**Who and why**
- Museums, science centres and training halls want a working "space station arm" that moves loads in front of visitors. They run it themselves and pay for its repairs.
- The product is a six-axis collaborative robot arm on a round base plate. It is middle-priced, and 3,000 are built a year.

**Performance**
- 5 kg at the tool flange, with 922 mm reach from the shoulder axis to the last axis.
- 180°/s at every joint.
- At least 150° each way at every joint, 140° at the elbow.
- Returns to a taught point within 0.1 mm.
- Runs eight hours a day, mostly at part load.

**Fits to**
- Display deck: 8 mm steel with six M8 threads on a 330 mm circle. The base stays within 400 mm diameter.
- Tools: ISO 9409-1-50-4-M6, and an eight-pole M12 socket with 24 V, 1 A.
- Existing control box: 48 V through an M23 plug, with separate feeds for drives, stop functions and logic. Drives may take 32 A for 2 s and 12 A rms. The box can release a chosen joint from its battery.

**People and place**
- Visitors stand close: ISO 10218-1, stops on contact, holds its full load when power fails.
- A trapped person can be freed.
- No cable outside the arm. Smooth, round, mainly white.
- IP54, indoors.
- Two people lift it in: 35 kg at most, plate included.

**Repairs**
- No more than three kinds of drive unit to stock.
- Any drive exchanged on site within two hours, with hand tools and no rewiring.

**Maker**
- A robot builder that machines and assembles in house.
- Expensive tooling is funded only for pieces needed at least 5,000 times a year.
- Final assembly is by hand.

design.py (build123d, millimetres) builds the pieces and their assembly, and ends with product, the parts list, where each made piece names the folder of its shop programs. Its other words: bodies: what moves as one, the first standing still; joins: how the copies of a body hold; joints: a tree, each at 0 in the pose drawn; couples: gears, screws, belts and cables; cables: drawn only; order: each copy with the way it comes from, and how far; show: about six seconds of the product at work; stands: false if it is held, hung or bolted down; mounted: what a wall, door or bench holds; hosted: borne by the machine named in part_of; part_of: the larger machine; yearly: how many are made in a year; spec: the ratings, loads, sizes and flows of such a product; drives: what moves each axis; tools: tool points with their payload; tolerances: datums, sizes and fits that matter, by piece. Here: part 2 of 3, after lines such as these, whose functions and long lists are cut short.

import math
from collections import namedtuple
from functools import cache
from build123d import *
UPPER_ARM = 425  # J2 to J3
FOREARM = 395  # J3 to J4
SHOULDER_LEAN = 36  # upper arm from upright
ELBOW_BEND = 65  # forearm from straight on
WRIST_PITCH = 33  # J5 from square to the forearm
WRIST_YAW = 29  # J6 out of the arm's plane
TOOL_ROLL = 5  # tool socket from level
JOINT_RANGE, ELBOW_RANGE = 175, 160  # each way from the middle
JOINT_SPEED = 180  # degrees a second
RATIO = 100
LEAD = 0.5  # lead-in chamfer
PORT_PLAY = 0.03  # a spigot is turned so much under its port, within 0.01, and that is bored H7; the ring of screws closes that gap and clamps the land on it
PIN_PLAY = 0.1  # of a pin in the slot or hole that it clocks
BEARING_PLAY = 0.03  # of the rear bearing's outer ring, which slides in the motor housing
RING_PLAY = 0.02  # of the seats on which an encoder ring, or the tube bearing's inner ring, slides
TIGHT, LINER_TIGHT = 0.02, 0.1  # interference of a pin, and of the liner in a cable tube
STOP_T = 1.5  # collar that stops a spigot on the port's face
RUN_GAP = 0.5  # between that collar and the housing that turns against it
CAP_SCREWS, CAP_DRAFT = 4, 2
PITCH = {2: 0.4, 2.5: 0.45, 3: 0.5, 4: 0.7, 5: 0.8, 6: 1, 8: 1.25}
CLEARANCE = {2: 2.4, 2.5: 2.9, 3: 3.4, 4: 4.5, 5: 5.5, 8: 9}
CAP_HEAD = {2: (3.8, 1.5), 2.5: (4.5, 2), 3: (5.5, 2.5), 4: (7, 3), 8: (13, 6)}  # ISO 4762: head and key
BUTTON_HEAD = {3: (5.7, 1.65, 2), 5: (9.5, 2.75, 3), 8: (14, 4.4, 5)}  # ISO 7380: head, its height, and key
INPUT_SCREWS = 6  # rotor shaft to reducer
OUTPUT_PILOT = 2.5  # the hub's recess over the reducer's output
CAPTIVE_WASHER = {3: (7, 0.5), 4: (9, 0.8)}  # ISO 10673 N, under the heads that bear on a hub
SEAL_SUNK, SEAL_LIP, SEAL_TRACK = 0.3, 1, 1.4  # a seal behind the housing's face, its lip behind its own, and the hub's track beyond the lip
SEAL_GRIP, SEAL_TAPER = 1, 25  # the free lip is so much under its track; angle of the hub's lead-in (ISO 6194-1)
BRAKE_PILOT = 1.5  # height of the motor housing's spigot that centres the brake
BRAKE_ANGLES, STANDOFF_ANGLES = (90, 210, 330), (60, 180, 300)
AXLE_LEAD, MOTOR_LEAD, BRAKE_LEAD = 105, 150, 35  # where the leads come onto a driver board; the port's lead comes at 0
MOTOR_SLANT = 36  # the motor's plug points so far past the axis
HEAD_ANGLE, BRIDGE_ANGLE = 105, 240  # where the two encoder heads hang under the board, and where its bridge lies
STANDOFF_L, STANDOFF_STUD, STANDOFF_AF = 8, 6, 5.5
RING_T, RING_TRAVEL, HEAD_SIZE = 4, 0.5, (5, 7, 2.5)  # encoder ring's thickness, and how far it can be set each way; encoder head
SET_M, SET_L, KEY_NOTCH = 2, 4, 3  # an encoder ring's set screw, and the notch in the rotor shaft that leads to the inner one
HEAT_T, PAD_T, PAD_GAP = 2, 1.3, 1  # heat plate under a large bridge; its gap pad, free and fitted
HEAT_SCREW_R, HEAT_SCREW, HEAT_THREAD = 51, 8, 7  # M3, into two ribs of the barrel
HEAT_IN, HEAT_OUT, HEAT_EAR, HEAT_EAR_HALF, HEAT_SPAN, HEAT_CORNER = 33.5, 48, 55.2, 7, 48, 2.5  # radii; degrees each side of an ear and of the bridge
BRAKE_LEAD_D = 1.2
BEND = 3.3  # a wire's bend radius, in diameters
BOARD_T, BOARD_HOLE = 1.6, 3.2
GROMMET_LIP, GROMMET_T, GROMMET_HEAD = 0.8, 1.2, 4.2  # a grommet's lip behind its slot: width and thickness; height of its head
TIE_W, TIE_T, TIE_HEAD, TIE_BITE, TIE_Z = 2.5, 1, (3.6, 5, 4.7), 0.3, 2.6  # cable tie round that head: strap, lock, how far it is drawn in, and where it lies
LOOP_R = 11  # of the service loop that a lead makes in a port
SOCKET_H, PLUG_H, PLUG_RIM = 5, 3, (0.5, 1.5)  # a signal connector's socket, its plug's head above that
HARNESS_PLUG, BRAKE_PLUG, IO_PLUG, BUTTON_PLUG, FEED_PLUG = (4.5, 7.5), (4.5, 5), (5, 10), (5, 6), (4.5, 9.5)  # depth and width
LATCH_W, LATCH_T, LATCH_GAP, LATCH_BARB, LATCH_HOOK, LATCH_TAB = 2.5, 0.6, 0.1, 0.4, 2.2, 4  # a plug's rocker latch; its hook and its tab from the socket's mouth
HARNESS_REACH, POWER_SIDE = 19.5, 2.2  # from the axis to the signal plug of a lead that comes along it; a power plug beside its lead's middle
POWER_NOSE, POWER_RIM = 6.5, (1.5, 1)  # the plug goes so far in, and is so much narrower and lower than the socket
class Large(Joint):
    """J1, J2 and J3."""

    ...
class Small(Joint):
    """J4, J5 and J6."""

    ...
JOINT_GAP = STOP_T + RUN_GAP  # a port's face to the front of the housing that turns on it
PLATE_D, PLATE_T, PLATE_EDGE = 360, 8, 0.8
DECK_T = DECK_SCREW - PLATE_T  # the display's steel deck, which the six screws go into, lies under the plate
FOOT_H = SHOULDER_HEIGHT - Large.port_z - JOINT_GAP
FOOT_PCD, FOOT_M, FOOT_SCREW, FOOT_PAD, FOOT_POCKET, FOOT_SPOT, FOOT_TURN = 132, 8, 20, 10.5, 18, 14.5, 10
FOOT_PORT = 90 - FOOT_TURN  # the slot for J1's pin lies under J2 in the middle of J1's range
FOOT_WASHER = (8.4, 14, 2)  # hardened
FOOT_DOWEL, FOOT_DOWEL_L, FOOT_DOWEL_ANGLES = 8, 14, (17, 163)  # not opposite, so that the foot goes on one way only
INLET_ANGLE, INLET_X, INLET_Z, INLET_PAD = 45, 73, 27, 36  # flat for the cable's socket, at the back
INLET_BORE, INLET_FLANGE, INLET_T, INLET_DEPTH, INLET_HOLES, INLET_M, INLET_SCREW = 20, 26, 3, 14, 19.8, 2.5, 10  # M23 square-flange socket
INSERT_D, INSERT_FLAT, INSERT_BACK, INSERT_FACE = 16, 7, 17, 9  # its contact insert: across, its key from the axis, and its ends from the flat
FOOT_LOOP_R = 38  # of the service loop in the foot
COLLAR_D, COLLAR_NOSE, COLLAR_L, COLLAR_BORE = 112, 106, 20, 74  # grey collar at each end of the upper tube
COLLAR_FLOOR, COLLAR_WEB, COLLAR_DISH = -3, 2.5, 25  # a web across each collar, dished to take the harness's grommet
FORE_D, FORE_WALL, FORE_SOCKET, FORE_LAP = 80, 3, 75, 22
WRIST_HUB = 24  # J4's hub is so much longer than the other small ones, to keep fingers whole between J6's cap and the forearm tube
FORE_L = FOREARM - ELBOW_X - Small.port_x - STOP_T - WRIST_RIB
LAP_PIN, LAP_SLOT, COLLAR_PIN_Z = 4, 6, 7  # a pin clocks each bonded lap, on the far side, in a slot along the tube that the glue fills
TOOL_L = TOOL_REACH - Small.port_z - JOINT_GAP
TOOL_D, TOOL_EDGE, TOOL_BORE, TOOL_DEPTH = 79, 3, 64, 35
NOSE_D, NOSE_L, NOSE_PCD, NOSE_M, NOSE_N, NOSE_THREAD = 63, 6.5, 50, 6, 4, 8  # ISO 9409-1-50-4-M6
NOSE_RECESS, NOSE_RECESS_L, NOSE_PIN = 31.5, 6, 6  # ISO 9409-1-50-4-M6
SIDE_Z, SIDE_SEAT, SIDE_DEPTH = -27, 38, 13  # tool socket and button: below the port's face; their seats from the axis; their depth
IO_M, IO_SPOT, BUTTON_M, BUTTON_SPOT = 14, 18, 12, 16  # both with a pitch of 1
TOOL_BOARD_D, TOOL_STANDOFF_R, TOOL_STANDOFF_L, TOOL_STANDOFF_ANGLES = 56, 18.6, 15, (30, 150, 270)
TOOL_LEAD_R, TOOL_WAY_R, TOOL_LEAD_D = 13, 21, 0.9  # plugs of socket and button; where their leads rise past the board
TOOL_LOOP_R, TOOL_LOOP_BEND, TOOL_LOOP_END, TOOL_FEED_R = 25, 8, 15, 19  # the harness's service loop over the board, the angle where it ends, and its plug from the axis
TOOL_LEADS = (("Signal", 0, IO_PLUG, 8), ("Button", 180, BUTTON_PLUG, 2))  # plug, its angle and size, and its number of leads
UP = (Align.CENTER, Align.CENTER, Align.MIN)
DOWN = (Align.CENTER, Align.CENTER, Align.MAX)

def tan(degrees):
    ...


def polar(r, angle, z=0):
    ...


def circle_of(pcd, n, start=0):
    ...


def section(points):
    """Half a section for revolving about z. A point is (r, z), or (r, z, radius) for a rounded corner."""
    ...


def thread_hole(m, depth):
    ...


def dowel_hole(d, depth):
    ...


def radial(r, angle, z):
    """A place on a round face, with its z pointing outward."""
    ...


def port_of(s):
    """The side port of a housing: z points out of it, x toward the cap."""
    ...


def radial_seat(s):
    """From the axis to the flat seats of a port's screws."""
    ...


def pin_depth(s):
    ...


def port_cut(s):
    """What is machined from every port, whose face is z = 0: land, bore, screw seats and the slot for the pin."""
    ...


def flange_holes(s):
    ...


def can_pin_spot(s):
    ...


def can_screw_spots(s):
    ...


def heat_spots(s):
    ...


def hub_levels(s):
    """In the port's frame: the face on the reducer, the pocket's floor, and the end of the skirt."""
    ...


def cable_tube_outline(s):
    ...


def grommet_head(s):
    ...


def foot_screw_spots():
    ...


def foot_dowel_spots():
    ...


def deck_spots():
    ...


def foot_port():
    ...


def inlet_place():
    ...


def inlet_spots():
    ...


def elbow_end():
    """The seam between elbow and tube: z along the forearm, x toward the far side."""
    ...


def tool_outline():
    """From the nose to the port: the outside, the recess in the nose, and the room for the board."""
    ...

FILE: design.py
def make_tool_flange():
    outside, front, room = tool_outline()
    with BuildPart() as flange:
        revolve(section(outside + room + front[::-1]), Axis.Z)
        add(port_cut(Small), mode=Mode.SUBTRACT)
        with Locations(*[Pos(x, y, -TOOL_L) * Rot(180, 0, 0) for x, y in circle_of(NOSE_PCD, NOSE_N, 45)]):
            add(thread_hole(NOSE_M, NOSE_THREAD), mode=Mode.SUBTRACT)
        with Locations(Pos(NOSE_PCD / 2, 0, -TOOL_L) * Rot(180, 0, 0)):
            add(dowel_hole(NOSE_PIN, NOSE_PIN), mode=Mode.SUBTRACT)
        with Locations(*[polar(TOOL_STANDOFF_R, a, -TOOL_DEPTH) for a in TOOL_STANDOFF_ANGLES]):
            add(thread_hole(3, STANDOFF_STUD + 1), mode=Mode.SUBTRACT)
        for angle, m, spot in ((0, IO_M, IO_SPOT), (180, BUTTON_M, BUTTON_SPOT)):
            with Locations(radial(SIDE_SEAT, angle, SIDE_Z)):
                Hole(m / 2, 9)
                Cylinder(spot / 2, 3, align=UP, mode=Mode.SUBTRACT)
    return flange.part


def make_tool_board():
    with BuildPart() as board:
        with BuildSketch():
            Circle(TOOL_BOARD_D / 2)
            with Locations(*[polar(TOOL_STANDOFF_R, a) for a in TOOL_STANDOFF_ANGLES]):
                Circle(BOARD_HOLE / 2, mode=Mode.SUBTRACT)
            for _, angle, size, _ in TOOL_LEADS:  # ways for the leads
                with Locations(Rot(0, 0, angle) * Pos(TOOL_WAY_R - 2, 0)):
                    RectangleRounded(TOOL_BOARD_D / 2, size[1], 1, align=(Align.MIN, Align.CENTER), mode=Mode.SUBTRACT)
        extrude(amount=BOARD_T)
    return board.part


# ================================================================ bought units
def ring(outer, inner, low, high, edge=0.2):
    a, b = inner / 2, outer / 2
    return section([(a + edge, low), (b - edge, low), (b, low + edge), (b, high - edge), (b - edge, high), (a + edge, high), (a, high - edge), (a, low + edge)])


def make_reducer_case(s):
    """Circular spline, the fixed ring of the crossed roller bearing and the input cover."""
    body, flange, front, back, room, bore = s.body_d / 2, s.flange_d / 2, s.out_z + OUTPUT_PILOT + RUN_GAP, s.seat + s.body_depth, s.out_d / 2 + 0.45, s.through_d / 2 + 0.45
    with BuildPart() as case:
        revolve(section([(room, front), (body - 0.8, front), (body, front + 0.8), (body, s.seat - s.flange_t), (flange, s.seat - s.flange_t), (flange, s.seat), (body, s.seat),
                         (body, back - 0.8), (body - 0.8, back), (bore, back), (bore, s.seat - 2), (room, s.seat - 2)]), Axis.Z)
        with Locations(*[(x, y, s.seat) for x, y in flange_holes(s)]):
            Hole(CLEARANCE[s.flange_m] / 2, s.flange_t)
        with Locations((*can_pin_spot(s), s.seat)):
            Hole((s.pin_d + PIN_PLAY) / 2, s.flange_t)
        with Locations(*[Pos(x, y, s.seat - s.flange_t) * Rot(180, 0, 0) for x, y in can_screw_spots(s)]):
            CounterBoreHole(CLEARANCE[s.can_m] / 2, s.can_spot[0] / 2, s.can_spot[1], s.flange_t)
    return case.part


def make_reducer_output(s):
    r, bore = s.out_d / 2, s.tube_head / 2
    with BuildPart() as output:
        revolve(section([(bore, s.out_z), (r - LEAD, s.out_z), (r, s.out_z + LEAD), (r, s.seat - 2.3), (bore, s.seat - 2.3)]), Axis.Z)
        with Locations((0, 0, s.out_z)), PolarLocations(s.out_pcd / 2, s.out_n):
            Cylinder(s.out_m / 2, 2 * s.out_m, align=UP, mode=Mode.SUBTRACT)
    return output.part


def make_reducer_input(s):
    """The wave generator's hollow shaft."""
    bore, shaft, end, step = s.hollow / 2, s.through_d / 2, s.input_d / 2, s.seat + s.body_depth + 0.4
    front = s.out_z + s.tube_pilot + 1
    with BuildPart() as wave:
        revolve(section([(bore, front), (shaft, front), (shaft, step), (end, step), (end, s.input_end - 0.3), (end - 0.3, s.input_end), (bore, s.input_end)]), Axis.Z)
        with Locations((0, 0, s.input_end)), PolarLocations(s.input_pcd / 2, INPUT_SCREWS):
            Cylinder(s.input_m / 2, 5, align=DOWN, mode=Mode.SUBTRACT)
    return wave.part


def make_stator(s):
    with BuildPart() as stack:
        revolve(ring(s.stator_d, s.stator_bore, s.stack_z, s.stack_z + s.stack), Axis.Z)
        with Locations((0, 0, s.stack_z)), PolarLocations(s.stator_bore / 2, 18):  # slot mouths
            Box(2.4, 1.2, s.stack, align=UP, mode=Mode.SUBTRACT)
    return stack.part


def make_windings(s):
    outer, inner = s.stator_d / 2 - s.stator_rim, s.stator_bore / 2 + 1.3
    with BuildPart() as windings:
        for z, way in ((s.stack_z, -1), (s.stack_z + s.stack, 1)):
            crest, edge = z + way * s.winding, z + way * (s.winding - 0.8)
            revolve(section([(inner, z), (outer, z), (outer, edge), (outer - 0.8, crest), (inner + 0.8, crest), (inner, edge)]), Axis.Z)
    return windings.part


def make_rotor(s):
    outer = s.stator_bore - 1.2
    with BuildPart() as rotor:
        revolve(ring(outer, s.rotor_bore, s.rotor_z, s.rotor_z + s.stack + 4), Axis.Z)
        with Locations((0, 0, s.rotor_z)), PolarLocations(outer / 2, 20):  # between the magnets
            Box(3, 0.5, s.stack + 4, align=UP, mode=Mode.SUBTRACT)
    return rotor.part


def make_bearing_ring(size, outer):
    d, od, width = size
    pitch, ball = (d + od) / 2, (od - d) / 5
    with BuildPart() as race:
        revolve(ring(od, pitch + 0.3, 0, width) if outer else ring(pitch - 0.3, d, 0, width), Axis.Z)
        with Locations((0, 0, width / 2)):
            Torus(pitch / 2, ball / 2 + BEARING_PLAY * outer, mode=Mode.SUBTRACT if outer else Mode.ADD)
    return race.part


def brake_recess():
    return BRAKE_PILOT + 0.2


def make_bearing_spring(s):
    """Three waves, at its working height between the rear bearing's outer ring and the brake."""
    outer, inner, t = s.spring
    wave = (s.brake_z + brake_recess() - s.spring_z - t) / 2
    rims = [Edge.make_spline([polar(size / 2, angle, wave + polar(wave, 3 * angle)[0]) for angle in range(0, 360, 10)], periodic=True) for size in (inner, outer)]
    with BuildPart() as spring:
        extrude(Face.make_surface_from_curves(*rims), amount=t, dir=(0, 0, 1))
    return spring.part


def make_seal(s):
    """Its lip faces outward, against water and dust; the reducer has seals of its own for its grease."""
    lip, outer, width = (s.seal[0] - SEAL_GRIP) / 2, s.seal[1] / 2 + 0.1, s.seal[2]
    with BuildPart() as seal:
        revolve(section([(outer, width), (outer, 0), (outer - 1.2, 0), (outer - 1.2, width - 1.2), (lip + 1.8, width - 1.2), (lip + 1.4, SEAL_LIP - 0.6), (lip, SEAL_LIP), (lip + 1, width)]), Axis.Z)
    return seal.part


def make_brake_body(s):
    """Back plate, armature and coil body, with the room for the disc between the first two. The recess in its back centres it, and bears the rear bearing's wave washer."""
    r, bore, room, pilot, recess = s.brake_d / 2, s.brake_bore / 2 + 2.2, s.brake_r - s.brake_m, s.brake_pilot / 2, brake_recess()
    with BuildPart() as body:
        revolve(section([(pilot, 0), (r, 0), (r, 3), (r - 1.5, 3), (r - 1.5, 5.2), (r, 5.2), (r, s.brake_l - LEAD), (r - LEAD, s.brake_l), (bore, s.brake_l),
                         (bore, 5.2), (room, 5.2), (room, 3), (bore, 3), (bore, recess), (pilot, recess)]), Axis.Z)
        with Locations(*[polar(s.brake_r, a, s.brake_l) for a in BRAKE_ANGLES]):
            Hole(CLEARANCE[s.brake_m] / 2, s.brake_l)
        with Locations(*[polar(s.standoff_r, a, s.brake_l) for a in STANDOFF_ANGLES]):
            Hole(3 / 2, STANDOFF_STUD + 1)
        with PolarLocations(s.lead_r - s.lead_d, 1, MOTOR_LEAD):  # way for the motor's leads
            Box(r, 2 * (s.phases.pitch + s.lead_d), s.brake_l, align=(Align.MIN, Align.CENTER, Align.MIN), mode=Mode.SUBTRACT)
    return body.part


def make_brake_disc(s):
    hub, r = s.brake_bore / 2 + 1.8, s.brake_r - s.brake_m - 0.5
    with BuildPart() as disc:
        revolve(section([(0, 2), (hub, 2), (hub, 3.1), (r, 3.1), (r, 5.1), (hub, 5.1), (hub, 9), (0, 9)]), Axis.Z)
        with BuildSketch():  # bore with two flats
            Circle(s.brake_bore / 2)
            Rectangle(s.brake_flats + 0.05, s.brake_d, mode=Mode.INTERSECT)
        extrude(amount=9, mode=Mode.SUBTRACT)
    return disc.part


def make_liner(s):
    """Sleeving as long as the cable tube, for the harness's coil to lie on."""
    outside, _ = cable_tube_outline(s)
    with BuildPart() as liner:
        revolve(ring(s.tube_bore + LINER_TIGHT, s.liner_bore, outside[0][1], outside[-1][1], 0.1), Axis.Z)
    return liner.part


def make_tie(s):
    """Drawn tight on a grommet's head, with its tail cut off; its lock lies toward -x."""
    r = grommet_head(s) / 2 - TIE_BITE
    with BuildPart() as tie:
        revolve(ring(2 * (r + TIE_T), 2 * r, TIE_Z - TIE_W / 2, TIE_Z + TIE_W / 2), Axis.Z)
        with Locations((-r - TIE_BITE, 0, TIE_Z)):
            Box(*TIE_HEAD, align=(Align.MAX, Align.CENTER, Align.CENTER))
    return tie.part


def make_gap_pad():
    """At its free thickness; the board squeezes it."""
    inner, outer = HEAT_IN + 0.5, HEAT_OUT - 3
    with BuildPart() as pad:
        revolve(Rot(0, 0, BRIDGE_ANGLE + 3 - HEAT_SPAN) * section([(inner, 0), (outer, 0), (outer, PAD_T), (inner, PAD_T)]), Axis.Z, 2 * HEAT_SPAN - 6)
    return pad.part


def make_encoder_ring(outer, bore):
    """Steel hub with the magnetic track on its rear face, and a thread for its set screw."""
    with BuildPart() as track:
        revolve(ring(outer, bore, 0, RING_T), Axis.Z)
        with Locations(radial(outer / 2, 0, RING_T / 2)):
            Hole(SET_M / 2, outer / 2)
    return track.part


def make_encoder_head():
    with BuildPart() as head:
        Box(*HEAD_SIZE, align=DOWN)
    return head.part


def keyed(size, less):
    """Outline of a connector's nose: one corner is cut off, so that it goes in one way only."""
    with BuildSketch() as nose:
        Rectangle(size[0] - less, size[1] - less)
        chamfer(nose.vertices().group_by(Axis.X)[-1].sort_by(Axis.Y)[-1], 1)
    return nose.sketch


@cache
def latch():
    """A plug's rocker latch, and the window that it hooks into. z = 0 is the socket's mouth and x = 0 its outside; pressing the tab lets go."""
    back, tip, pivot = LATCH_GAP + LATCH_T, -LATCH_HOOK - 1.2, 1
    with BuildPart() as arm:
        with BuildSketch(Plane.XZ):
            Polygon((LATCH_GAP, tip), (back, tip), (back, LATCH_TAB), (LATCH_GAP, LATCH_TAB), (LATCH_GAP, pivot + LATCH_T), (-1, pivot + LATCH_T), (-1, pivot), (LATCH_GAP, pivot),
                    (LATCH_GAP, -LATCH_HOOK), (-LATCH_BARB, -LATCH_HOOK), (-LATCH_BARB, -LATCH_HOOK - 0.3), align=None)
        extrude(amount=LATCH_W / 2, both=True)
    with BuildPart() as window:
        with Locations((0, 0, LATCH_GAP - LATCH_HOOK)):
            Box(2.2, LATCH_W + 2 * LATCH_GAP, LATCH_GAP - LATCH_HOOK - tip, align=DOWN)
    return arm.part, window.part


def make_socket(size):
    with BuildPart() as socket:
        Box(*size, SOCKET_H, align=UP)
        extrude(Pos(0, 0, 1) * keyed(size, 1.6), SOCKET_H, mode=Mode.SUBTRACT)
        add(Pos(size[0] / 2, 0, SOCKET_H) * latch()[1], mode=Mode.SUBTRACT)
    return socket.part


def make_plug(size):
    """Its wires come in from -x, and its latch lies on +x."""
    with BuildPart() as plug:
        extrude(Pos(0, 0, 1.2) * keyed(size, 1.66), SOCKET_H - 1.2)
        with Locations((-PLUG_RIM[0] / 2, 0, SOCKET_H)):
            Box(size[0] - PLUG_RIM[0], size[1] - PLUG_RIM[1], PLUG_H, align=UP)
        add(Pos(size[0] / 2, 0, SOCKET_H) * latch()[0])
    return plug.part


def power_latch(size):
    return Plane((size.out, 0, size.height), (0, 0, 1), (-1, 0, 0)).location


def make_power_socket(size):
    """Lies on a board along x, with its mouth toward the plug, whose back is at x = 0."""
    with BuildPart() as socket:
        with Locations((size.out, 0, 0)):
            Box(size.length, size.width, size.height, align=(Align.MIN, Align.CENTER, Align.MIN))
        extrude(Plane.YZ.offset(size.out) * Pos(0, size.height / 2) * keyed((size.width, size.height), 2), POWER_NOSE + 0.2, mode=Mode.SUBTRACT)
        add(power_latch(size) * latch()[1], mode=Mode.SUBTRACT)
    return socket.part


def make_power_plug(size):
    """Slim enough to be drawn, with its wires, through a cable tube and the grommets' slots, or a motor housing's end wall."""
    with BuildPart() as plug:
        with Locations((0, 0, size.height / 2)):
            Box(size.out, size.width - POWER_RIM[0], size.height - POWER_RIM[1], align=(Align.MIN, Align.CENTER, Align.CENTER))
        extrude(Plane.YZ.offset(size.out) * Pos(0, size.height / 2) * keyed((size.width, size.height), 2.06), POWER_NOSE)
        add(power_latch(size) * latch()[0])
    return plug.part


def insert_section(less):
    with BuildSketch() as outline:
        Circle((INSERT_D - less) / 2)
        split(bisect_by=Plane.YZ.offset(less / 2 - INSERT_FLAT), keep=Keep.TOP)
    return outline.sketch


def make_inlet():
    """The shell, open at its back for the insert."""
    with BuildPart() as inlet:
        with BuildSketch():
            RectangleRounded(INLET_FLANGE, INLET_FLANGE, 3)
            with Locations(*inlet_spots()):
                Circle(CLEARANCE[INLET_M] / 2, mode=Mode.SUBTRACT)
        extrude(amount=INLET_T)
        revolve(section([(0, -INLET_DEPTH), (9.9, -INLET_DEPTH), (9.9, INLET_T), (10.5, INLET_T), (10.5, 9), (11.5, 9), (11.5, 20), (9.5, 20), (9.5, INSERT_FACE + 1), (0, INSERT_FACE + 1)]), Axis.Z)
        Hole(INSERT_FLAT)  # leaves a shoulder that stops the insert
        extrude(Pos(0, 0, INSERT_FACE) * insert_section(0), -INSERT_FACE - INLET_DEPTH, mode=Mode.SUBTRACT)
        with Locations((INSERT_D / 2, 0, LATCH_HOOK - LATCH_GAP - INLET_DEPTH)):  # window for the insert's latch
            Box(INSERT_D / 2, LATCH_W + 2 * LATCH_GAP, 2, align=UP, mode=Mode.SUBTRACT)
    return inlet.part


def make_insert():
    """Carries the pins, which are crimped on the first length of the harness. A flat keys it, and a finger latches it."""
    r, hook = INSERT_D / 2, LATCH_HOOK - INLET_DEPTH
    with BuildPart() as insert:
        extrude(Pos(0, 0, INSERT_FACE) * insert_section(0.1), -INSERT_FACE - INSERT_BACK)
        with Locations((0, 0, INSERT_FACE)), PolarLocations(5.5, 6):  # pins
            Cylinder(1, 8, align=UP)
        with Locations((r - 1.5, 0, -INSERT_BACK)):  # frees the finger
            Box(1, INSERT_D, INLET_DEPTH, align=UP, mode=Mode.SUBTRACT)
        with BuildSketch(Plane.XZ):
            Polygon((r - 0.5, hook), (r + LATCH_BARB, hook), (r + LATCH_BARB, hook + 0.3), (r - 0.5, hook + 1.8), align=None)
        extrude(amount=LATCH_W / 2, both=True)
    return insert.part


def make_tool_socket():
    with BuildPart() as socket:
        revolve(section([(0, -SIDE_DEPTH), (5.5, -SIDE_DEPTH), (5.5, -7), (IO_M / 2, -7), (IO_M / 2, 0), (8, 0), (8, 2), (7.5, 2.5), (6, 2.5), (6, -5), (4.2, -5), (4.2, 2), (0, 2)]), Axis.Z)
        with Locations((0, 0, 2)), PolarLocations(2.75, 7):  # contacts
            Hole(0.45, 4)
        with Locations((0, 0, 2)):
            Hole(0.45, 4)
    return socket.part


def make_button():
    with BuildPart() as button:
        revolve(section([(0, -SIDE_DEPTH), (5, -SIDE_DEPTH), (5, -7), (BUTTON_M / 2, -7), (BUTTON_M / 2, 0), (7, 0), (7, 1), (6.5, 1.5), (4.7, 1.5), (4.7, 1), (4.5, 1), (4.5, 1.8), (0, 1.8)]), Axis.Z)
    return button.part


def make_standoff(length):
    with BuildPart() as standoff:
        with BuildSketch():
            RegularPolygon(STANDOFF_AF / 2, 6, major_radius=False, rotation=30)
        extrude(amount=length)
        Cylinder(3 / 2, STANDOFF_STUD, align=DOWN)
        with Locations((0, 0, length)):
            Hole(3 / 2, 5.5)
    return standoff.part


def screw_with(head, m, length, key, top, deep):
    with BuildPart() as screw:
        revolve(section([(0, -length), (0.38 * m, -length), (m / 2, 0.12 * m - length), *head, (0, top)]), Axis.Z)
        with BuildSketch(Plane.XY.offset(top)):
            RegularPolygon(key / 2, 6, major_radius=False)
        extrude(amount=-deep, mode=Mode.SUBTRACT)
    return screw.part


def make_cap_screw(m, length):
    """ISO 4762."""
    head, key = CAP_HEAD[m]
    return screw_with([(m / 2, 0), (head / 2, 0), (head / 2, 0.9 * m), (0.45 * head, m)], m, length, key, m, 0.55 * m)


def make_washer_screw(m, length):
    """ISO 10644: a cap screw with its washer captive; z = 0 is the washer's underside."""
    (head, key), (washer, t) = CAP_HEAD[m], CAPTIVE_WASHER[m]
    return screw_with([(m / 2, 0), (washer / 2, 0), (washer / 2, t), (head / 2, t), (head / 2, t + 0.9 * m), (0.45 * head, t + m)], m, length - t, key, t + m, 0.55 * m)


def make_set_screw():
    """ISO 4026."""
    return screw_with([(SET_M / 2, 0)], SET_M, SET_L, 0.9, 0, 1.5)


def make_foot_washer():
    bore, outer, t = FOOT_WASHER
    with BuildPart() as washer:
        revolve(ring(outer, bore, 0, t), Axis.Z)
    return washer.part


def make_button_screw(m, length):
    """ISO 7380."""
    head, high, key = BUTTON_HEAD[m]
    return screw_with([(m / 2, 0), *[(head / 2 * r, high * z) for r, z in ((1, 0), (1, 0.15), (0.9, 0.4), (0.7, 0.75), (0.43, 1))]], m, length, key, high, 0.6 * high)


def make_pin(d, length):
    """ISO 2338."""
    with BuildPart() as pin:
        Cylinder(d / 2, length, align=UP)
        chamfer(pin.edges().filter_by(GeomType.CIRCLE), d / 10)
    return pin.part


# ================================================================ where the links stand
SIZES = (Large, Large, Large, Small, Small, Small)
STEP = Pos(0, 0, JOINT_GAP)
FLIP = Rot(180, 0, 0)
PLATE_AT = Pos(0, 0, DECK_T) * Rot(0, 0, FOOT_TURN)
FOOT_AT = PLATE_AT * Pos(0, 0, PLATE_T)
# CASE: each joint's housing. PORT: the port that its hub is plugged into.
CASE, PORT = [None] * 6, [None] * 6
PORT[0] = FOOT_AT * foot_port()
CASE[0] = PORT[0] * STEP
PORT[1] = CASE[0] * port_of(Large)
CASE[1] = PORT[1] * STEP * Rot(0, 0, -SHOULDER_LEAN)
CASE[2] = CASE[1] * Pos(UPPER_ARM, 0, 0) * Rot(0, 0, 180)
PORT[2] = CASE[2] * Rot(0, 0, 180 - ELBOW_BEND) * STEP.inverse()
CASE[3] = PORT[2] * Pos(FOREARM, 0, Small.port_z - Large.port_x) * Rot(0, 180, 0)
PORT[3] = CASE[3] * Rot(0, 0, 90 - WRIST_PITCH) * STEP.inverse() * Pos(0, 0, -WRIST_HUB)
CASE[4] = PORT[3] * port_of(Small).inverse()
PORT[4] = CASE[4] * Rot(0, 0, WRIST_YAW - 90) * STEP.inverse()
CASE[5] = PORT[4] * port_of(Small).inverse()
PORT[5] = CASE[5] * Rot(0, 0, TOOL_ROLL - 90) * STEP.inverse()
# HUB_AT: each hub's own frame, which is its port's but for J4, whose spigot reaches further.
HUB_EXTRA = (0, 0, 0, WRIST_HUB, 0, 0)
HUB_AT = [port * Pos(0, 0, extra) for port, extra in zip(PORT, HUB_EXTRA)]
UPPER_AT = CASE[1] * port_of(Large) * Pos(0, 0, STOP_T)
FORE_AT = PORT[2] * elbow_end()
TOOL_BOARD_AT = PORT[5] * Pos(0, 0, TOOL_STANDOFF_L - TOOL_DEPTH)

# A lead's end on a board: the origin is where its wires rise, on the board's top; x points to its plugs, and the power wires lie on +y.
Ending = namedtuple("Ending", "frame power_x signal_x")
WIRE_BEND, SIGNAL_Z = BEND * Large.wire_d, SOCKET_H + PLUG_H / 2
FEED_AT = Pos(0, TOOL_FEED_R, 0) * Rot(0, 0, 180)  # the harness's last plug, on the tool board's top


def axle_ending(s):
    return Ending(Rot(0, 0, AXLE_LEAD), s.power_reach, HARNESS_REACH)


def port_ending(s):
    return Ending(Pos(s.way_r, 0, 0) * Rot(0, 0, 180), WIRE_BEND + LEAD, WIRE_BEND + LEAD)


def signal_y(s):
    return POWER_SIDE - s.power.width / 2 - 1 - HARNESS_PLUG[1] / 2


def harness_places(s, ending):
    """Its power connector and its signal connector."""
    return ending.frame * Pos(ending.power_x, POWER_SIDE, 0), ending.frame * Pos(ending.signal_x + HARNESS_PLUG[0] / 2, signal_y(s), 0)


def tool_lead_place(angle):
    return Rot(0, 0, angle) * Pos(TOOL_LEAD_R, 0, 0) * Rot(0, 0, 180)


def motor_frame(s):
    return Rot(0, 0, MOTOR_LEAD) * Pos(s.lead_r, 0, 0) * Rot(0, 0, 180 - MOTOR_SLANT)


def brake_frame(s):
    return Rot(0, 0, BRAKE_LEAD) * Pos(s.brake_lead_r, 0, 0) * Rot(0, 0, 180)


def drive_places(s):
    """The motor's connector and the brake's."""
    return motor_frame(s) * Pos(BEND * s.lead_d + LEAD, 0, 0), brake_frame(s) * Pos(BEND * BRAKE_LEAD_D + LEAD + BRAKE_PLUG[0] / 2, 0, 0)


def collar_outlet(s, k):
    return CASE[k] * port_of(s) * Rot(0, 0, AXLE_LEAD) * Pos(0, 0, COLLAR_FLOOR)


# From the pose as drawn to the middle of each range: upper arm, forearm and J5 upright, the flange facing away along J4, and the tool socket along J5.
JOINT_MIDDLES = (0, SHOULDER_LEAN, ELBOW_BEND, WRIST_PITCH - 90, 90 - WRIST_YAW, -90 - TOOL_ROLL)
JOINT_RANGES = [ELBOW_RANGE if k == 2 else JOINT_RANGE for k in range(6)]
# The face of each hub that its grommet's head sits on, with the row of wires along y. In the middle of the range, where the hubs of J3 and J6
# stand half round, each wire lies there straight behind its place in the board's grommet.
OUTLET = [HUB_AT[k] * Rot(0, 0, AXLE_LEAD + 180 * (k in (2, 5))) * Pos(0, 0, hub_levels(SIZES[k])[1]) for k in range(6)]

LINKS = ("base", "shoulder", "upper arm", "forearm", "wrist 1", "wrist 2", "tool")
AXES = ("J1 base", "J2 shoulder", "J3 elbow", "J4 wrist pitch", "J5 wrist yaw", "J6 wrist roll")
# J1 and J2 ride on the link that they move; the others drive the next link from their own.
CASE_LINK = [LINKS[k + (k < 2)] for k in range(6)]
PORT_LINK = [LINKS[k + (k >= 2)] for k in range(6)]
ROTOR_LINK = [f"J{k + 1} rotor" for k in range(6)]


# ================================================================ every copy, and the order of assembly
PLACES, BODIES, JOINS, ORDER, CLOSING, DRIVES, COUPLES = {}, {link: [] for link in LINKS}, [], [], [], [], []


def at(place, x=0, y=0, z=0):
    return [round(v, 3) for v in (place * Pos(x, y, z)).position]


def way(place, x=0, y=0, z=1):
    return [round(v, 6) for v in (place * Pos(x, y, z)).position - place.position]


def copy(piece, body, place):
    """Notes one copy of a piece, and gives its name."""
    PLACES.setdefault(piece, []).append(place)
    BODIES.setdefault(body, []).append(name := f"{piece}-{len(PLACES[piece])}")
    return name


def copies(piece, shape):
    return [place * shape for place in PLACES[piece]]


def put(names, place=None, travel=0):
    """A step: the copies come along the z of place, from its + side if travel is positive."""
    names = [names] if isinstance(names, str) else names
    return {"put": names, "from": way(place, z=math.copysign(1, travel)), "travel": abs(travel)} if place else {"put": names}


def group(name, *steps):
    ORDER.append({"group": name, "steps": list(steps)})
    return "@" + name


def screws(m, length, body, places, kind="Screw"):
    return [copy(f"{kind} M{m}x{length}", body, place) for place in places]


def pin_in(piece, body, place, d, length):
    """A pin pressed in radially; place is its outer end."""
    pin = copy(f"Pin {d}x{length}", body, place * Pos(0, 0, -length))
    JOINS.append([pin, piece, "press"])
    return put(pin, place, length + 2)


def spigot_pin(s, piece, body, port):
    return pin_in(piece, body, port * radial((s.spigot_d - PORT_PLAY) / 2 - pin_depth(s) + s.pin_l, 0, -s.land_l / 2), s.pin_d, s.pin_l)


# The heads bear flat and the shanks are free in their holes, so each screw seats wherever the spigot, pressed home on its collar, has put its thread.
# Class 10.9: an M5 at 5.9 N m pulls 6.5 kN, of which 1.8 at most close the play. With a friction of 0.2 the rest holds 940 N, against 643 if 230 N m
# of bending and 230 of torque come at once and the collar takes none. An M3 at 1.2 N m holds 220 N, against 150 from 28 N m of each.
def screw_port(s, body, port):
    """The ring of screws round a port, and the band over them."""
    places = [port * radial(radial_seat(s), angle, -s.radial_z) for angle in s.radial_angles]
    steps = [put(screws(s.radial_m, s.radial_l, body, [place], "Button screw"), place, s.radial_l + 4) for place in places]
    return [*steps, {"put": [copy(f"{s.name} band", body, port)], "in_place": "opened"}]


def connector(kind, board, body, place, level=False):
    """A socket soldered to a board, and the step in which its plug is pushed in until it latches: from above, or level with the board."""
    socket, plug = copy(f"{kind} socket", body, place), copy(f"{kind} plug", body, place)
    JOINS.extend([[socket, board, "solder"], [plug, socket, "snap"]])
    return socket, {"put": [plug], "path": [way(place, -POWER_NOSE - 0.2, 0, 0), way(place, z=20)]} if level else put(plug, place, 20)


def harness_connectors(s, board, body, top, ending):
    power, signal = harness_places(s, ending)
    return [connector(f"{s.name} power", board, body, top * power, level=True), connector("Harness", board, body, top * signal)]


def grommet_in(s, piece, body, face, travel=20):
    """Two halves are closed round the harness and tied, then pushed into the slot in that piece; face is where their head sits."""
    halves, tie = [copy(f"{s.name} grommet", body, face * Rot(0, 0, angle)) for angle in (0, 180)], copy(f"{s.name} cable tie", body, face)
    JOINS.extend(join for half in halves for join in ([half, piece, "press"], [tie, half, "clamp"]))
    closed = group(f"grommet in {piece}", put(halves[0]), put(halves[1], face * Rot(0, -90, 0), 10), {"put": [tie], "in_place": "tied"})
    return put(closed, face, travel)

def build_drive(k):
    """Reducer, motor, brake and encoder rings as one cartridge, screwed and pinned together, which goes into its housing from the front and comes out that way for service."""
    s, case, hub_at, fixed, moved, spun, tag = SIZES[k], CASE[k], HUB_AT[k], CASE_LINK[k], PORT_LINK[k], ROTOR_LINK[k], f"J{k + 1}"

    def part(piece, body, z=0, angle=0):
        return copy(f"{s.name} {piece}", body, case * Pos(0, 0, z) * Rot(0, 0, angle))

    def encoder_ring(piece, body, bore, angle):
        """Slid on, set to a gauge that stands on the brake, and locked by its set screw: so the air gap owes nothing to the sizes in front of it."""
        screw = case * radial(bore / 2 - RING_PLAY / 2 + SET_L, angle, s.ring_z + RING_T / 2)
        return put(part(piece, body, s.ring_z, angle), case, 15), put(copy(f"Set screw M{SET_M}x{SET_L}", body, screw), screw, 15)

    can, stator, windings = (part(piece, fixed) for piece in ("motor housing", "stator", "windings"))
    dowel = pin_in(can, fixed, case * Pos(*can_pin_spot(s), s.web + s.can_pin_out - s.can_pin_l) * FLIP, s.pin_d, s.can_pin_l)
    motor = group(f"{tag} motor", put(can), dowel, put([stator, windings], case, -s.wall_z))
    shaft, rotor = part("rotor shaft", spun), part("rotor", spun)
    spindle = group(f"{tag} spindle", put(shaft), put(rotor, case, s.board_z - s.rotor_z))
    gear, output, wave = part("reducer case", fixed), copy(f"{s.name} reducer output", moved, hub_at * STEP), part("reducer input", spun)
    tube, liner = copy(f"{s.name} cable tube", moved, hub_at), copy(f"{s.name} liner", moved, hub_at)
    lined = group(f"{tag} cable tube", put(tube), put(liner, case, -s.board_z - 15))
    outer, inner = part("bearing outer ring", fixed, s.bearing_z), part("bearing inner ring", spun, s.bearing_z)
    tube_outer, tube_inner = part("tube bearing outer ring", spun, s.tube_bearing_z), part("tube bearing inner ring", moved, s.tube_bearing_z)
    rear = s.top - s.bearing_z
    drive = group(
        f"{tag} drive", put([gear, output, wave]), put(spindle, case, 10),
        put(screws(s.input_m, s.input_screw, spun, [case * Pos(x, y, s.input_end + s.shaft_web) for x, y in circle_of(s.input_pcd, INPUT_SCREWS)]), case, s.board_z - s.input_end + 10),
        put([tube_outer, tube_inner], case, rear), put(lined, case, -s.board_z - 15), put(motor, case, s.board_z),
        put(screws(s.can_m, s.can_screw, fixed, [case * Pos(x, y, s.seat - s.flange_t + s.can_spot[1]) * FLIP for x, y in can_screw_spots(s)]), case, -30),
        put([outer, inner], case, rear), put(part("bearing spring", fixed, s.spring_z), case, rear),
        put([part("brake", fixed, s.brake_z), part("brake disc", spun, s.brake_z)], case, rear),
        put(screws(s.brake_m, s.brake_screw, fixed, [case * Pos(*polar(s.brake_r, a, s.brake_top)) for a in BRAKE_ANGLES]), case, rear),
        *encoder_ring("output encoder ring", moved, s.tube_bearing[0], 0), *encoder_ring("motor encoder ring", spun, s.brake_flats, 120),
        put([copy("Board standoff", fixed, case * Rot(0, 0, a) * Pos(s.standoff_r, 0, s.brake_top)) for a in STANDOFF_ANGLES], case, 25))
    # The reducer's input bearings locate the rotor. The rear bearing's outer ring floats, and the wave washer's push is all the end load that it sees.
    # The tube's bearing is pressed in first, while an anvil can reach the reducer's input through the output's bore.
    # The cable tube goes in by hand, so no press loads the crossed rollers. Its seat is wetted with anaerobic retaining compound, whose excess is wiped
    # outward, away from the gear; that cures while the tube's bearing holds it in line. The bond carries only that bearing's drag and the encoder ring.
    JOINS.extend([[stator, can, "glue"], [rotor, shaft, "glue"], [tube, output, "glue"], [liner, tube, "press"], [inner, shaft, "press"], [tube_outer, shaft, "press"]])
    DRIVES.append({"joint": AXES[k], "by": [stator, rotor], "rated": s.rated, "peak": s.peak, "speed": JOINT_SPEED, "brake": True})
    COUPLES.append({"follows": spun, "drive": AXES[k], "ratio": RATIO if k < 2 else -RATIO, "between": [wave, output], "unit": True})
    return drive


def build_cooler(k):
    """The heat plate with its pad, on the ribs of a large housing."""
    s, body, level = SIZES[k], CASE_LINK[k], CASE[k] * Pos(0, 0, SIZES[k].heat_z)
    plate, pad = copy("Heat plate", body, level), copy("Gap pad", body, level * Pos(0, 0, HEAT_T))
    JOINS.append([pad, plate, "glue"])
    return put(plate, level, 25), put(screws(3, HEAT_SCREW, body, [level * Pos(x, y, HEAT_T) for x, y in heat_spots(s)]), level, 25), put(pad, level, 25)


def build_joint(k):
    """One joint, built and tested on the bench. Its lead is drawn in from the hub's side and clamped at both grommets with the joint in the middle of its range;
    the lead's tail hangs free from the hub. Plugs, gasket and cap follow once the arm stands."""
    s, case, hub_at, fixed, moved, tag = SIZES[k], CASE[k], HUB_AT[k], CASE_LINK[k], PORT_LINK[k], f"J{k + 1}"
    under, top, floor = case * Pos(0, 0, s.board_z), case * Pos(0, 0, s.board_top), hub_levels(s)[1]
    drive = build_drive(k)
    housing, seal, hub = copy(f"{s.name} housing", fixed, case), copy(f"{s.name} output seal", fixed, case * Pos(0, 0, SEAL_SUNK)), copy("Wrist hub" if HUB_EXTRA[k] else f"{s.name} hub", moved, hub_at)
    outlet = group(f"{tag} hub", put(hub), spigot_pin(s, hub, moved, PORT[k]))

    board, (motor_at, brake_at) = copy(f"{s.name} driver board", fixed, under), drive_places(s)
    sockets, plugging = zip(*harness_connectors(s, board, fixed, top, axle_ending(s)), *harness_connectors(s, board, fixed, top, port_ending(s)),
                            connector(f"{s.name} motor", board, fixed, top * motor_at, level=True), connector("Brake", board, fixed, top * brake_at))
    heads = [copy("Encoder head", fixed, under * Rot(0, 0, HEAD_ANGLE) * Pos(d / 2 - HEAD_SIZE[0] / 2, 0, 0)) for d in (s.motor_ring, s.output_ring)]
    driver = group(f"{tag} board", put(board), put(list(sockets), case, 8), put(heads, case, -5))

    joint = group(
        tag, put(housing), put(drive, case, -s.board_z - 5),
        put(screws(s.flange_m, s.flange_screw, fixed, [case * Pos(x, y, s.seat - s.flange_t) * FLIP for x, y in flange_holes(s)]), case, -40),
        put(seal, case, -15), put(outlet, case, -20),
        put(screws(s.out_m, s.out_screw, moved, [hub_at * Pos(x, y, floor) * FLIP for x, y in circle_of(s.out_pcd, s.out_n)], "Washer screw"), hub_at, -20 - HUB_EXTRA[k]),
        *(build_cooler(k) if s.heat_ribs else ()), put(driver, case, 25),
        put(screws(3, 6, fixed, [top * Pos(*polar(s.standoff_r, a)) for a in STANDOFF_ANGLES]), case, 20),
        grommet_in(s, hub, moved, OUTLET[k] * FLIP, 20 + HUB_EXTRA[k]), grommet_in(s, board, fixed, top * axle_ending(s).frame))

    cap_screws = screws(s.cap_m, s.cap_screw, fixed, [case * Pos(x, y, s.cap_seat) for x, y in circle_of(2 * s.cap_r, CAP_SCREWS, 45)], "Sealing screw")
    lid = group(f"{tag} cap", put(copy(f"{s.name} cap", fixed, case)), put(copy(f"{s.name} cap gasket", fixed, case), case, -10))
    CLOSING.extend([*plugging, put(lid, case, 25), put(cap_screws, case, 30)])
    JOINS.extend([[seal, housing, "press"], *[[head, board, "solder"] for head in heads]])
    return joint


def build_foot():
    """Bolts the foot down, and gives the step in which J1's lead is plugged into it."""
    plate, foot, inlet = copy("Plate", "base", PLATE_AT), copy("Foot", "base", FOOT_AT), FOOT_AT * inlet_place()
    shell, insert = copy("Supply socket", "base", inlet), copy("Supply insert", "base", inlet)
    wired = group("foot", put(foot), put(shell, inlet, 20),
                  put(screws(INLET_M, INLET_SCREW, "base", [inlet * Pos(x, y, INLET_T) for x, y in inlet_spots()], "Sealing screw"), inlet, 30))
    dowels = [copy(f"Pin {FOOT_DOWEL}x{FOOT_DOWEL_L}", "base", FOOT_AT * Pos(x, y, -PLATE_T)) for x, y in foot_dowel_spots()]
    JOINS.extend([[insert, shell, "snap"], *[[dowel, plate, "press"] for dowel in dowels]])
    ORDER.extend([put(plate), put([copy("Deck screw", "base", FOOT_AT * Pos(x, y, 0)) for x, y in deck_spots()], FOOT_AT, 25), put(dowels, FOOT_AT, 15), put(wired, FOOT_AT, 15),
                  put([copy("Foot washer", "base", FOOT_AT * Pos(x, y, FOOT_PAD)) for x, y in foot_screw_spots()], FOOT_AT, 90),
                  put(screws(FOOT_M, FOOT_SCREW, "base", [FOOT_AT * Pos(x, y, FOOT_PAD + FOOT_WASHER[2]) for x, y in foot_screw_spots()]), FOOT_AT, 90)])
    return {"put": [insert], "path": [way(inlet, z=-45), way(FOOT_AT, z=FOOT_H)]}


def build_upper_tube():
    tube, steps, clamps = copy("Upper tube", "upper arm", UPPER_AT), [], []
    for k in (1, 2):
        port = CASE[k] * port_of(Large)
        collar = copy("Tube collar", "upper arm", port)
        JOINS.append([collar, tube, "glue"])
        steps += [put(collar, port, -COLLAR_L - 5), spigot_pin(Large, collar, "upper arm", port), pin_in(collar, "upper arm", port * radial(COLLAR_D / 2 - 0.1, 0, STOP_T + COLLAR_PIN_Z), LAP_PIN, 12)]
        clamps.append(grommet_in(Large, collar, "upper arm", collar_outlet(Large, k) * FLIP))
    return group("upper tube", put(tube), *steps, *clamps)


def build_forearm():
    port = CASE[3] * port_of(Small)
    elbow, tube, collar = copy("Elbow", "forearm", PORT[2]), copy("Forearm tube", "forearm", FORE_AT), copy("Wrist collar", "forearm", port)
    JOINS.extend([[tube, elbow, "glue"], [collar, tube, "glue"]])
    pins = [pin_in(piece, "forearm", FORE_AT * radial(FORE_D / 2 - 0.1, 0, z), LAP_PIN, 8) for piece, z in ((elbow, FORE_LAP / 2), (collar, FORE_L - FORE_LAP / 2))]
    return group("forearm", put(elbow), put(tube, FORE_AT, FORE_LAP + 5), put(collar, FORE_AT, FORE_LAP + 5), *pins, spigot_pin(Small, collar, "forearm", port)), collar


def build_tool_end():
    """The last plug, on J6's lead, goes in from above while the open flange is held beside the hub."""
    port, top = PORT[5], TOOL_BOARD_AT * Pos(0, 0, BOARD_T)
    flange, board = copy("Tool flange", "tool", port), copy("Tool board", "tool", TOOL_BOARD_AT)
    sockets, plugging = zip(*[connector(kind, board, "tool", top * tool_lead_place(angle)) for kind, angle, *_ in TOOL_LEADS], connector("Feed", board, "tool", top * FEED_AT))
    wired = group("tool board", put(board), put(list(sockets), port, 8))
    sides = [put(copy(piece, "tool", place), place, SIDE_DEPTH + 5) for piece, place in (("Tool socket", port * radial(SIDE_SEAT, 0, SIDE_Z)), ("Guide button", port * radial(SIDE_SEAT, 180, SIDE_Z)))]
    posts = [copy("Tool standoff", "tool", port * Rot(0, 0, a) * Pos(TOOL_STANDOFF_R, 0, -TOOL_DEPTH)) for a in TOOL_STANDOFF_ANGLES]
    return group("tool end", put(flange), *sides, put(posts, port, 45), put(wired, port, 35),
                 put(screws(3, 6, "tool", [top * Pos(*polar(TOOL_STANDOFF_R, a)) for a in TOOL_STANDOFF_ANGLES]), port, 30), *plugging)


def plug_on(unit, s, body, port, travel):
    return [put(unit, port, travel), *screw_port(s, body, port)]


def build_arm():
    """Each unit is plugged into a port, or its port over a spigot, while a draw cord takes the free tail of the lead up to the open rear of the joint.
    J2, upper tube and J1 are joined on the bench, and so are J6 and the tool end: there a straight driver reaches all round their rings."""
    plug_in = build_foot()
    first, second, tube = build_joint(0), build_joint(1), build_upper_tube()
    shoulder = group("shoulder", put(second), *plug_on(tube, Large, "upper arm", CASE[1] * port_of(Large), 20), *plug_on(first, Large, "shoulder", PORT[1], -20))
    ORDER.extend([plug_in, *plug_on(shoulder, Large, "base", PORT[0], 20)])  # it hangs over the foot while its lead is plugged in
    ORDER.extend(plug_on(build_joint(2), Large, "upper arm", CASE[2] * port_of(Large), -20))
    forearm, collar = build_forearm()
    ORDER.extend(plug_on(forearm, Large, "forearm", PORT[2], -20))
    ORDER.append(grommet_in(Large, collar, "forearm", collar_outlet(Small, 3) * FLIP))  # only now that J3's tail is drawn through the forearm
    for k, port in ((3, CASE[3] * port_of(Small)), (4, PORT[3])):
        ORDER.extend(plug_on(build_joint(k), Small, CASE_LINK[k], port, -20))
    hand = group("hand", put(build_joint(5)), *plug_on(build_tool_end(), Small, "tool", PORT[5], -20))
    ORDER.extend([*plug_on(hand, Small, CASE_LINK[5], PORT[4], -20), *CLOSING])


build_arm()


# ================================================================ wiring
# A run is a list of (body, place): one wire passes each place along its x. The harness's wires are numbered along their row.
HARNESS = ("red", "black", "violet", "orange")


def run(body, frame, *spots):
    """Spots are (x, y, z, pitch) in the frame; pitch 0 heads along +x, 90 along +z."""
    return [(body, frame * Pos(x, y, z) * Rot(0, -pitch, 0)) for x, y, z, pitch in spots]


def backward(places):
    return [(body, place * Rot(0, 180, 0)) for body, place in places[::-1]]


def pole(s, ending, n):
    """Where wire n goes into its plug."""
    side = 0.5 - n % 2
    if n < 2:
        return ending.power_x, POWER_SIDE + side * s.power.pitch, s.power.height / 2
    return ending.signal_x, signal_y(s) + side * Large.wire_pitch, SIGNAL_Z


def jogged(first, last):
    """From one place to another that heads the same way, through two like arcs."""
    (body, start), line = first, last[1].position - first[1].position
    ahead, chord = Vector(way(start, 1, 0, 0)), line.normalized()
    heading = chord * 2 * chord.dot(ahead) - ahead
    return [first, (body, Plane(start.position + line / 2, heading, heading.cross(ahead)).location), last]


def twisted(y, start, end, body, steps):
    """Straight from one frame to another, for the wire at y in the row, while that turns from the y of the one to the y of the other."""
    line, first, last = end.position - start.position, Vector(way(start, 0, 1, 0)), Vector(way(end, 0, 1, 0))
    turn, axis = math.degrees(math.atan2(first.cross(last).dot(line.normalized()), first.dot(last))), Axis((0, 0, 0), line)
    rows = [first.rotate(axis, turn * k / steps) for k in range(steps + 1)]
    return [(body, Plane(start.position + line * (k / steps) + row * y, line, row).location) for k, row in enumerate(rows)]


def looped(y, outlet, body, w, drop, *legs):
    """Out of a spigot's grommet, round a bend into the level that lies drop below it, and on through legs in that level.
    A leg is a straight, the first one from the axis, or a (radius, angle) to the left."""
    bend = BEND * w.wire_d
    places = run(body, outlet, (0, y, BOARD_T + GROMMET_T, -90), (0, y, bend - drop, -90), (bend, y, -drop, 0))
    frame = outlet * Pos(0, 0, -drop)
    for leg in legs:
        radius, angle = leg if isinstance(leg, tuple) else (0, 0)
        steps, side = max(math.ceil(abs(angle) / 60), 1), math.copysign(radius, angle)
        for _ in range(steps):
            frame *= Pos(0, side, 0) * Rot(0, 0, angle / steps) * Pos(0, -side, 0) if angle else Pos(leg, 0, 0)
            places += run(body, frame, (0, y, 0, 0))
    return places


def onto_circle(r, bend):
    """The legs from the axis onto a circle about it, and the angle by which they go round it."""
    ahead = math.degrees(math.asin(bend / (r - bend)))
    return (bend / tan(ahead), (bend, 90 + ahead)), ahead


def coil_spot(s, n, z, length, angle):
    """Wire n opens out of the row to its quarter of the coil, winds faster and faster up to the coil's pitch, and comes back the same way."""
    def wound(reach):
        ramp = 1.5 * s.coil_lead
        return reach ** 3 / (3 * ramp ** 2) if reach < ramp else reach - 2 * ramp / 3

    near = min(z, length - z)
    share, spread = wound(near) / wound(length / 2) / 2, math.sin(math.pi / 2 * min(near / s.coil_lead, 1)) ** 2
    spot = Vector(0, s.row[n], 0) * (1 - spread) + Vector(polar(s.coil_r, (90, 0, 180, 270)[n])) * spread
    return spot.rotate(Axis.Z, angle * (share if z < length / 2 else 1 - share)) + Vector(0, 0, z)


def axle_run(k, n):
    """From the grommet in a joint's hub through its cable tube as a coil, and out of the board's grommet in an arch to the plugs."""
    s, ending, bend, row = SIZES[k], axle_ending(SIZES[k]), BEND * SIZES[k].wire_d, SIZES[k].row[n]
    start, frame, (x, y, z) = OUTLET[k] * Pos(0, 0, BOARD_T + GROMMET_T), CASE[k] * Pos(0, 0, s.board_top) * ending.frame, pole(s, ending, n)
    length = at(start.inverse() * frame)[2] - BOARD_T - GROMMET_T
    angle, steps, coil = 360 * s.coil_turns + JOINT_MIDDLES[k] * (-1 if k < 2 else 1), 7 * s.coil_turns, []
    for step in range(1, steps + 1):
        before, spot, after = (coil_spot(s, n, length * step / steps + dz, length, angle) for dz in (-0.01, 0, 0.01))
        heading = (after - before).normalized()
        coil.append((PORT_LINK[k] if step < steps / 2 else CASE_LINK[k], start * Plane(spot, heading, heading.cross(spot - Vector(0, 0, spot.Z))).location))
    rise, crest, plug = run(CASE_LINK[k], frame, (0, row, GROMMET_HEAD, 90), (bend, row, GROMMET_HEAD + bend, 0), (x, y, z, 0))
    return [*coil, rise, *jogged(crest, plug)]


def port_run(k, n, outlet, w):
    s, ending = SIZES[k], port_ending(SIZES[k])
    (x, y, z), drop = pole(s, ending, n), at(CASE[k].inverse() * outlet)[0] - s.way_r
    loop = looped(w.row[n], outlet, CASE_LINK[k], w, drop, LOOP_R / tan(AXLE_LEAD / 2), (LOOP_R, -AXLE_LEAD - 90), (LOOP_R, 90))
    return loop + run(CASE_LINK[k], CASE[k] * Pos(0, 0, s.board_top) * ending.frame, (0, y, z - WIRE_BEND, 90), (WIRE_BEND, y, z, 0), (x, y, z, 0))


def foot_run(n):
    """From J1's hub down, half round the foot as a service loop, and into the insert's back."""
    (legs, ahead), leave = onto_circle(FOOT_LOOP_R, LOOP_R), math.degrees(math.asin(LOOP_R / (FOOT_LOOP_R + LOOP_R)))
    sweep, drop = (INLET_ANGLE - FOOT_PORT - AXLE_LEAD) % 360 - ahead - leave, FOOT_H + hub_levels(Large)[1] - INLET_Z
    return looped(Large.row[n], OUTLET[0], "base", Large, drop, *legs, (FOOT_LOOP_R, sweep), (LOOP_R, leave - 90), INLET_X - INSERT_BACK - LOOP_R / tan(leave))


def forearm_run(n):
    """From J3's hub round the elbow, and along the tube to the wrist collar."""
    y, bend, lip = Large.row[n], 4 * LOOP_R, Pos(0, 0, BOARD_T + GROMMET_T)
    entry = PORT[2] * Pos(0, 0, bend - Large.port_x) * Rot(0, 0, -90)
    leave = PORT[2] * Pos(bend, 0, -Large.port_x) * Rot(90, 0, 0)
    return (run("forearm", OUTLET[2] * lip, (0, y, 0, -90)) + twisted(y, OUTLET[2] * Pos(0, 0, -GROMMET_HEAD), entry, "forearm", 1)
            + twisted(y, leave, collar_outlet(Small, 3) * lip, "forearm", 4)[:-1])


def tool_run(n):
    """From J6's hub half round the tool board as a service loop, and into its plug."""
    (legs, ahead), y = onto_circle(TOOL_LOOP_R, TOOL_LOOP_BEND), Small.row[n]
    loop = looped(y, OUTLET[5], "tool", Small, GROMMET_HEAD + BEND * Small.wire_d, *legs, (TOOL_LOOP_R, 180 - AXLE_LEAD - ahead + TOOL_LOOP_END))
    return loop + run("tool", TOOL_BOARD_AT * Pos(0, 0, BOARD_T) * FEED_AT, (-2 * FEED_PLUG[0], y, SIGNAL_Z, 0), (-FEED_PLUG[0] / 2, y, SIGNAL_Z, 0))


def wire(d, colour, places):
    return {"d": d, "finish": f"{colour} rubber", "through": [[body, at(place), way(place, 1, 0, 0)] for body, place in places]}


def harness_lengths(n):
    """The seven lengths of wire n, each with its diameter, from the supply socket to the tool board; the drive rail ends at J6."""
    tails = (foot_run(n), port_run(0, n, OUTLET[1], Large), forearm_run(n) + port_run(3, n, collar_outlet(Small, 3), Large),
             port_run(4, n, OUTLET[3], Small), port_run(5, n, OUTLET[4], Small), tool_run(n))
    ends = [collar_outlet(Large, k) for k in (1, 2)]
    upper = twisted(Large.row[n], *[end * Pos(0, 0, BOARD_T + GROMMET_T) for end in ends], "upper arm", 4)[1:-1]
    lengths = [(SIZES[k].wire_d, backward(axle_run(k, n)) + tails[k]) for k in range(6 if n else 5)]
    return lengths + [(Large.wire_d, backward(port_run(1, n, ends[0], Large)) + upper + port_run(2, n, ends[1], Large))]


def drive_leads(k):
    """Three motor phases and the brake's two leads, each set up to a plug of its own."""
    s, body, top = SIZES[k], CASE_LINK[k], CASE[k] * Pos(0, 0, SIZES[k].board_top)

    def over(frame, d, y, z):
        return run(body, top * frame, (0, y, z - BEND * d, 90), (BEND * d, y, z, 0), (BEND * d + LEAD, y, z, 0))

    def rising(y):
        return run(body, CASE[k] * Rot(0, 0, MOTOR_LEAD), (s.lead_r, -y, s.stack_z + s.stack + s.winding, 90), (s.lead_r, -y, s.brake_top - 3, 90))

    phases = [wire(s.lead_d, colour, rising(n * s.phases.pitch) + over(motor_frame(s), s.lead_d, n * s.phases.pitch, s.phases.height / 2)) for n, colour in ((-1, "yellow"), (0, "green"), (1, "blue"))]
    return phases + [wire(BRAKE_LEAD_D, "white", run(body, top * brake_frame(s), (0, y, s.brake_top - s.board_top, 90)) + over(brake_frame(s), BRAKE_LEAD_D, y, SIGNAL_Z)) for y in (-1, 1)]


def tool_leads(angle, size, count):
    """From the back of the tool socket or the button up through the board's notch to its plug."""
    low, high, bend = SIDE_Z + TOOL_DEPTH - TOOL_STANDOFF_L, BOARD_T + SIGNAL_Z, BEND * TOOL_LEAD_D
    spots = ((SIDE_SEAT - SIDE_DEPTH, low, 180), (TOOL_WAY_R + bend, low, 180), (TOOL_WAY_R, low + bend, 90), (TOOL_WAY_R, high - bend, 90), (TOOL_WAY_R - bend, high, 180), (TOOL_LEAD_R + size[0] / 2, high, 180))
    return [wire(TOOL_LEAD_D, "grey", run("tool", TOOL_BOARD_AT * Rot(0, 0, angle), *[(x, (k - (count - 1) / 2) * (TOOL_LEAD_D + 0.1), z, pitch) for x, z, pitch in spots])) for k in range(count)]


def all_cables():
    return [
        *[wire(d, colour, length) for n, colour in enumerate(HARNESS) for d, length in harness_lengths(n)],
        *[lead for k in range(6) for lead in drive_leads(k)],
        *[lead for _, angle, size, count in TOOL_LEADS for lead in tool_leads(angle, size, count)],
    ]


# ================================================================ the list of pieces
WHITE = "#e9e7dc"
INLET = "M23 hybrid panel socket with square flange, gasket and clip-in crimp insert, 60 V 30 A lasting, two power poles, four signal poles and earth"


def made(folder, material, finish, **more):
    return {"folder": folder, "material": material, "finish": finish, **more}


def unit(name, material, finish, grams, **more):
    return {"bought": name, "material": material, "finish": finish, "grams": grams, **more}


def tapped(m, spots, low, high):
    return [{"male": False, "d": m, "pitch": PITCH[m], "from": [x, y, low], "to": [x, y, high]} for x, y in spots]


def stud(m, pitch, length):
    return {"male": True, "d": m, "pitch": pitch, "from": [0, 0, 0], "to": [0, 0, -length]}


def joint_pieces(s):
    g, folder = s.grams, s.name.lower() + "_"
    bearing, tube_bearing = ("thin section ball bearing {} x {} x {}, shielded".format(*size) + play for size, play in ((s.bearing, ""), (s.tube_bearing, ", C3 clearance")))
    connector_name = "right-angle keyed latching board connector with crimp contacts, {} poles, 250 V, {}"
    pieces = {
        "housing": made(folder + "housing", "aluminium A380", WHITE + " paint"),
        "cap": made(folder + "cap", "PC-ABS", WHITE + " plastic"),
        "cap gasket": made(folder + "cap_gasket", "silicone", "#e2552b rubber"),
        "band": made(folder + "band", "silicone", WHITE + " rubber"),
        "motor housing": made(folder + "motor_housing", "aluminium A380", "aluminium"),
        "rotor shaft": made(folder + "rotor_shaft", "steel C45", "blackened steel"),
        "hub": made(folder + "hub", "aluminium 6061-T6", "grey anodised aluminium"),
        "cable tube": made(folder + "cable_tube", "aluminium 6061-T6", "aluminium"),
        "grommet": made(folder + "grommet", "rubber NBR", "black rubber"),
        "driver board": made(folder + "driver_board", "FR4", "green plastic"),
        "reducer case": unit(s.reducer, "alloy steel", "grey steel", g["case"]),
        "reducer output": unit(s.reducer, "bearing steel", "bright steel", g["output"], threads=tapped(s.out_m, circle_of(s.out_pcd, s.out_n), s.out_z, s.out_z + 2 * s.out_m)),
        "reducer input": unit(s.reducer, "alloy steel", "bright steel", g["input"], threads=tapped(s.input_m, circle_of(s.input_pcd, INPUT_SCREWS), s.input_end, s.input_end - 5)),
        "stator": unit(s.motor, "laminated silicon steel", "steel", g["stack"]),
        "windings": unit(s.motor, "copper, potted", "copper", g["windings"]),
        "rotor": unit(s.motor, "steel ring with neodymium magnets", "nickel", g["rotor"]),
        "bearing outer ring": unit(bearing, "bearing steel", "bright steel", g["bearing"] * 0.6),
        "bearing inner ring": unit(bearing, "bearing steel", "bright steel", g["bearing"] * 0.4),
        "tube bearing outer ring": unit(tube_bearing, "bearing steel", "bright steel", g["tube_bearing"] * 0.6),
        "tube bearing inner ring": unit(tube_bearing, "bearing steel", "bright steel", g["tube_bearing"] * 0.4),
        "output seal": unit("rotary lip seal {} x {} x {}, NBR".format(*s.seal), "rubber NBR", "black rubber", g["seal"]),
        "brake": unit(s.brake, "mild steel S235", "zinc steel", g["brake"], threads=tapped(3, [polar(s.standoff_r, a)[:2] for a in STANDOFF_ANGLES], s.brake_l, s.brake_l - STANDOFF_STUD - 1)),
        "brake disc": unit(s.brake, "steel hub with friction linings", "black linings", g["disc"]),
        "bearing spring": unit("wave spring washer {} x {} x {}, ".format(*s.spring) + f"{s.spring_free} high when free, {s.spring_force} N", "spring steel", "bright steel", g["spring"]),
        "liner": unit(f"PTFE sleeving {s.tube_bore} x {s.liner_bore}, cut to length", "PTFE", "white plastic", g["liner"]),
        "cable tie": unit(f"cable tie {TIE_W} x 100, nylon, 80 N", "PA66", "white plastic", 0.2, flexible=True),
        "motor encoder ring": encoder_ring_piece(s.motor_ring, s.brake_flats, 17, g["motor_ring"]),
        "output encoder ring": encoder_ring_piece(s.output_ring, s.tube_bearing[0], 19, g["output_ring"]),
        **connector_pieces("power", connector_name.format(2, s.power_rating), g["connector"]),
        **connector_pieces("motor", connector_name.format(3, s.phase_rating), g["connector"]),
    }
    return {f"{s.name} {piece}": entry for piece, entry in pieces.items()}


def connector_pieces(kind, name, grams):
    return {f"{kind} {half}": unit(name, "PA66 with brass contacts", finish, grams) for half, finish in (("socket", "black plastic"), ("plug", "white plastic"))}


def encoder_ring_piece(outer, bore, bits, grams):
    thread = {"male": False, "d": SET_M, "pitch": PITCH[SET_M], "from": [outer / 2, 0, RING_T / 2], "to": [bore / 2, 0, RING_T / 2]}
    return unit(f"magnetic encoder ring {outer} on a set-screw hub, bore {bore}, absolute {bits} bit", "stainless steel 430", "black magnetic rim on steel", grams, threads=[thread])


def washer_screw_piece(m, length, grams):
    return unit(f"socket cap screw M{m} x {length} with a captive hardened washer, class 12.9", "alloy steel", "blackened steel", grams, threads=[stud(m, PITCH[m], length - CAPTIVE_WASHER[m][1])])
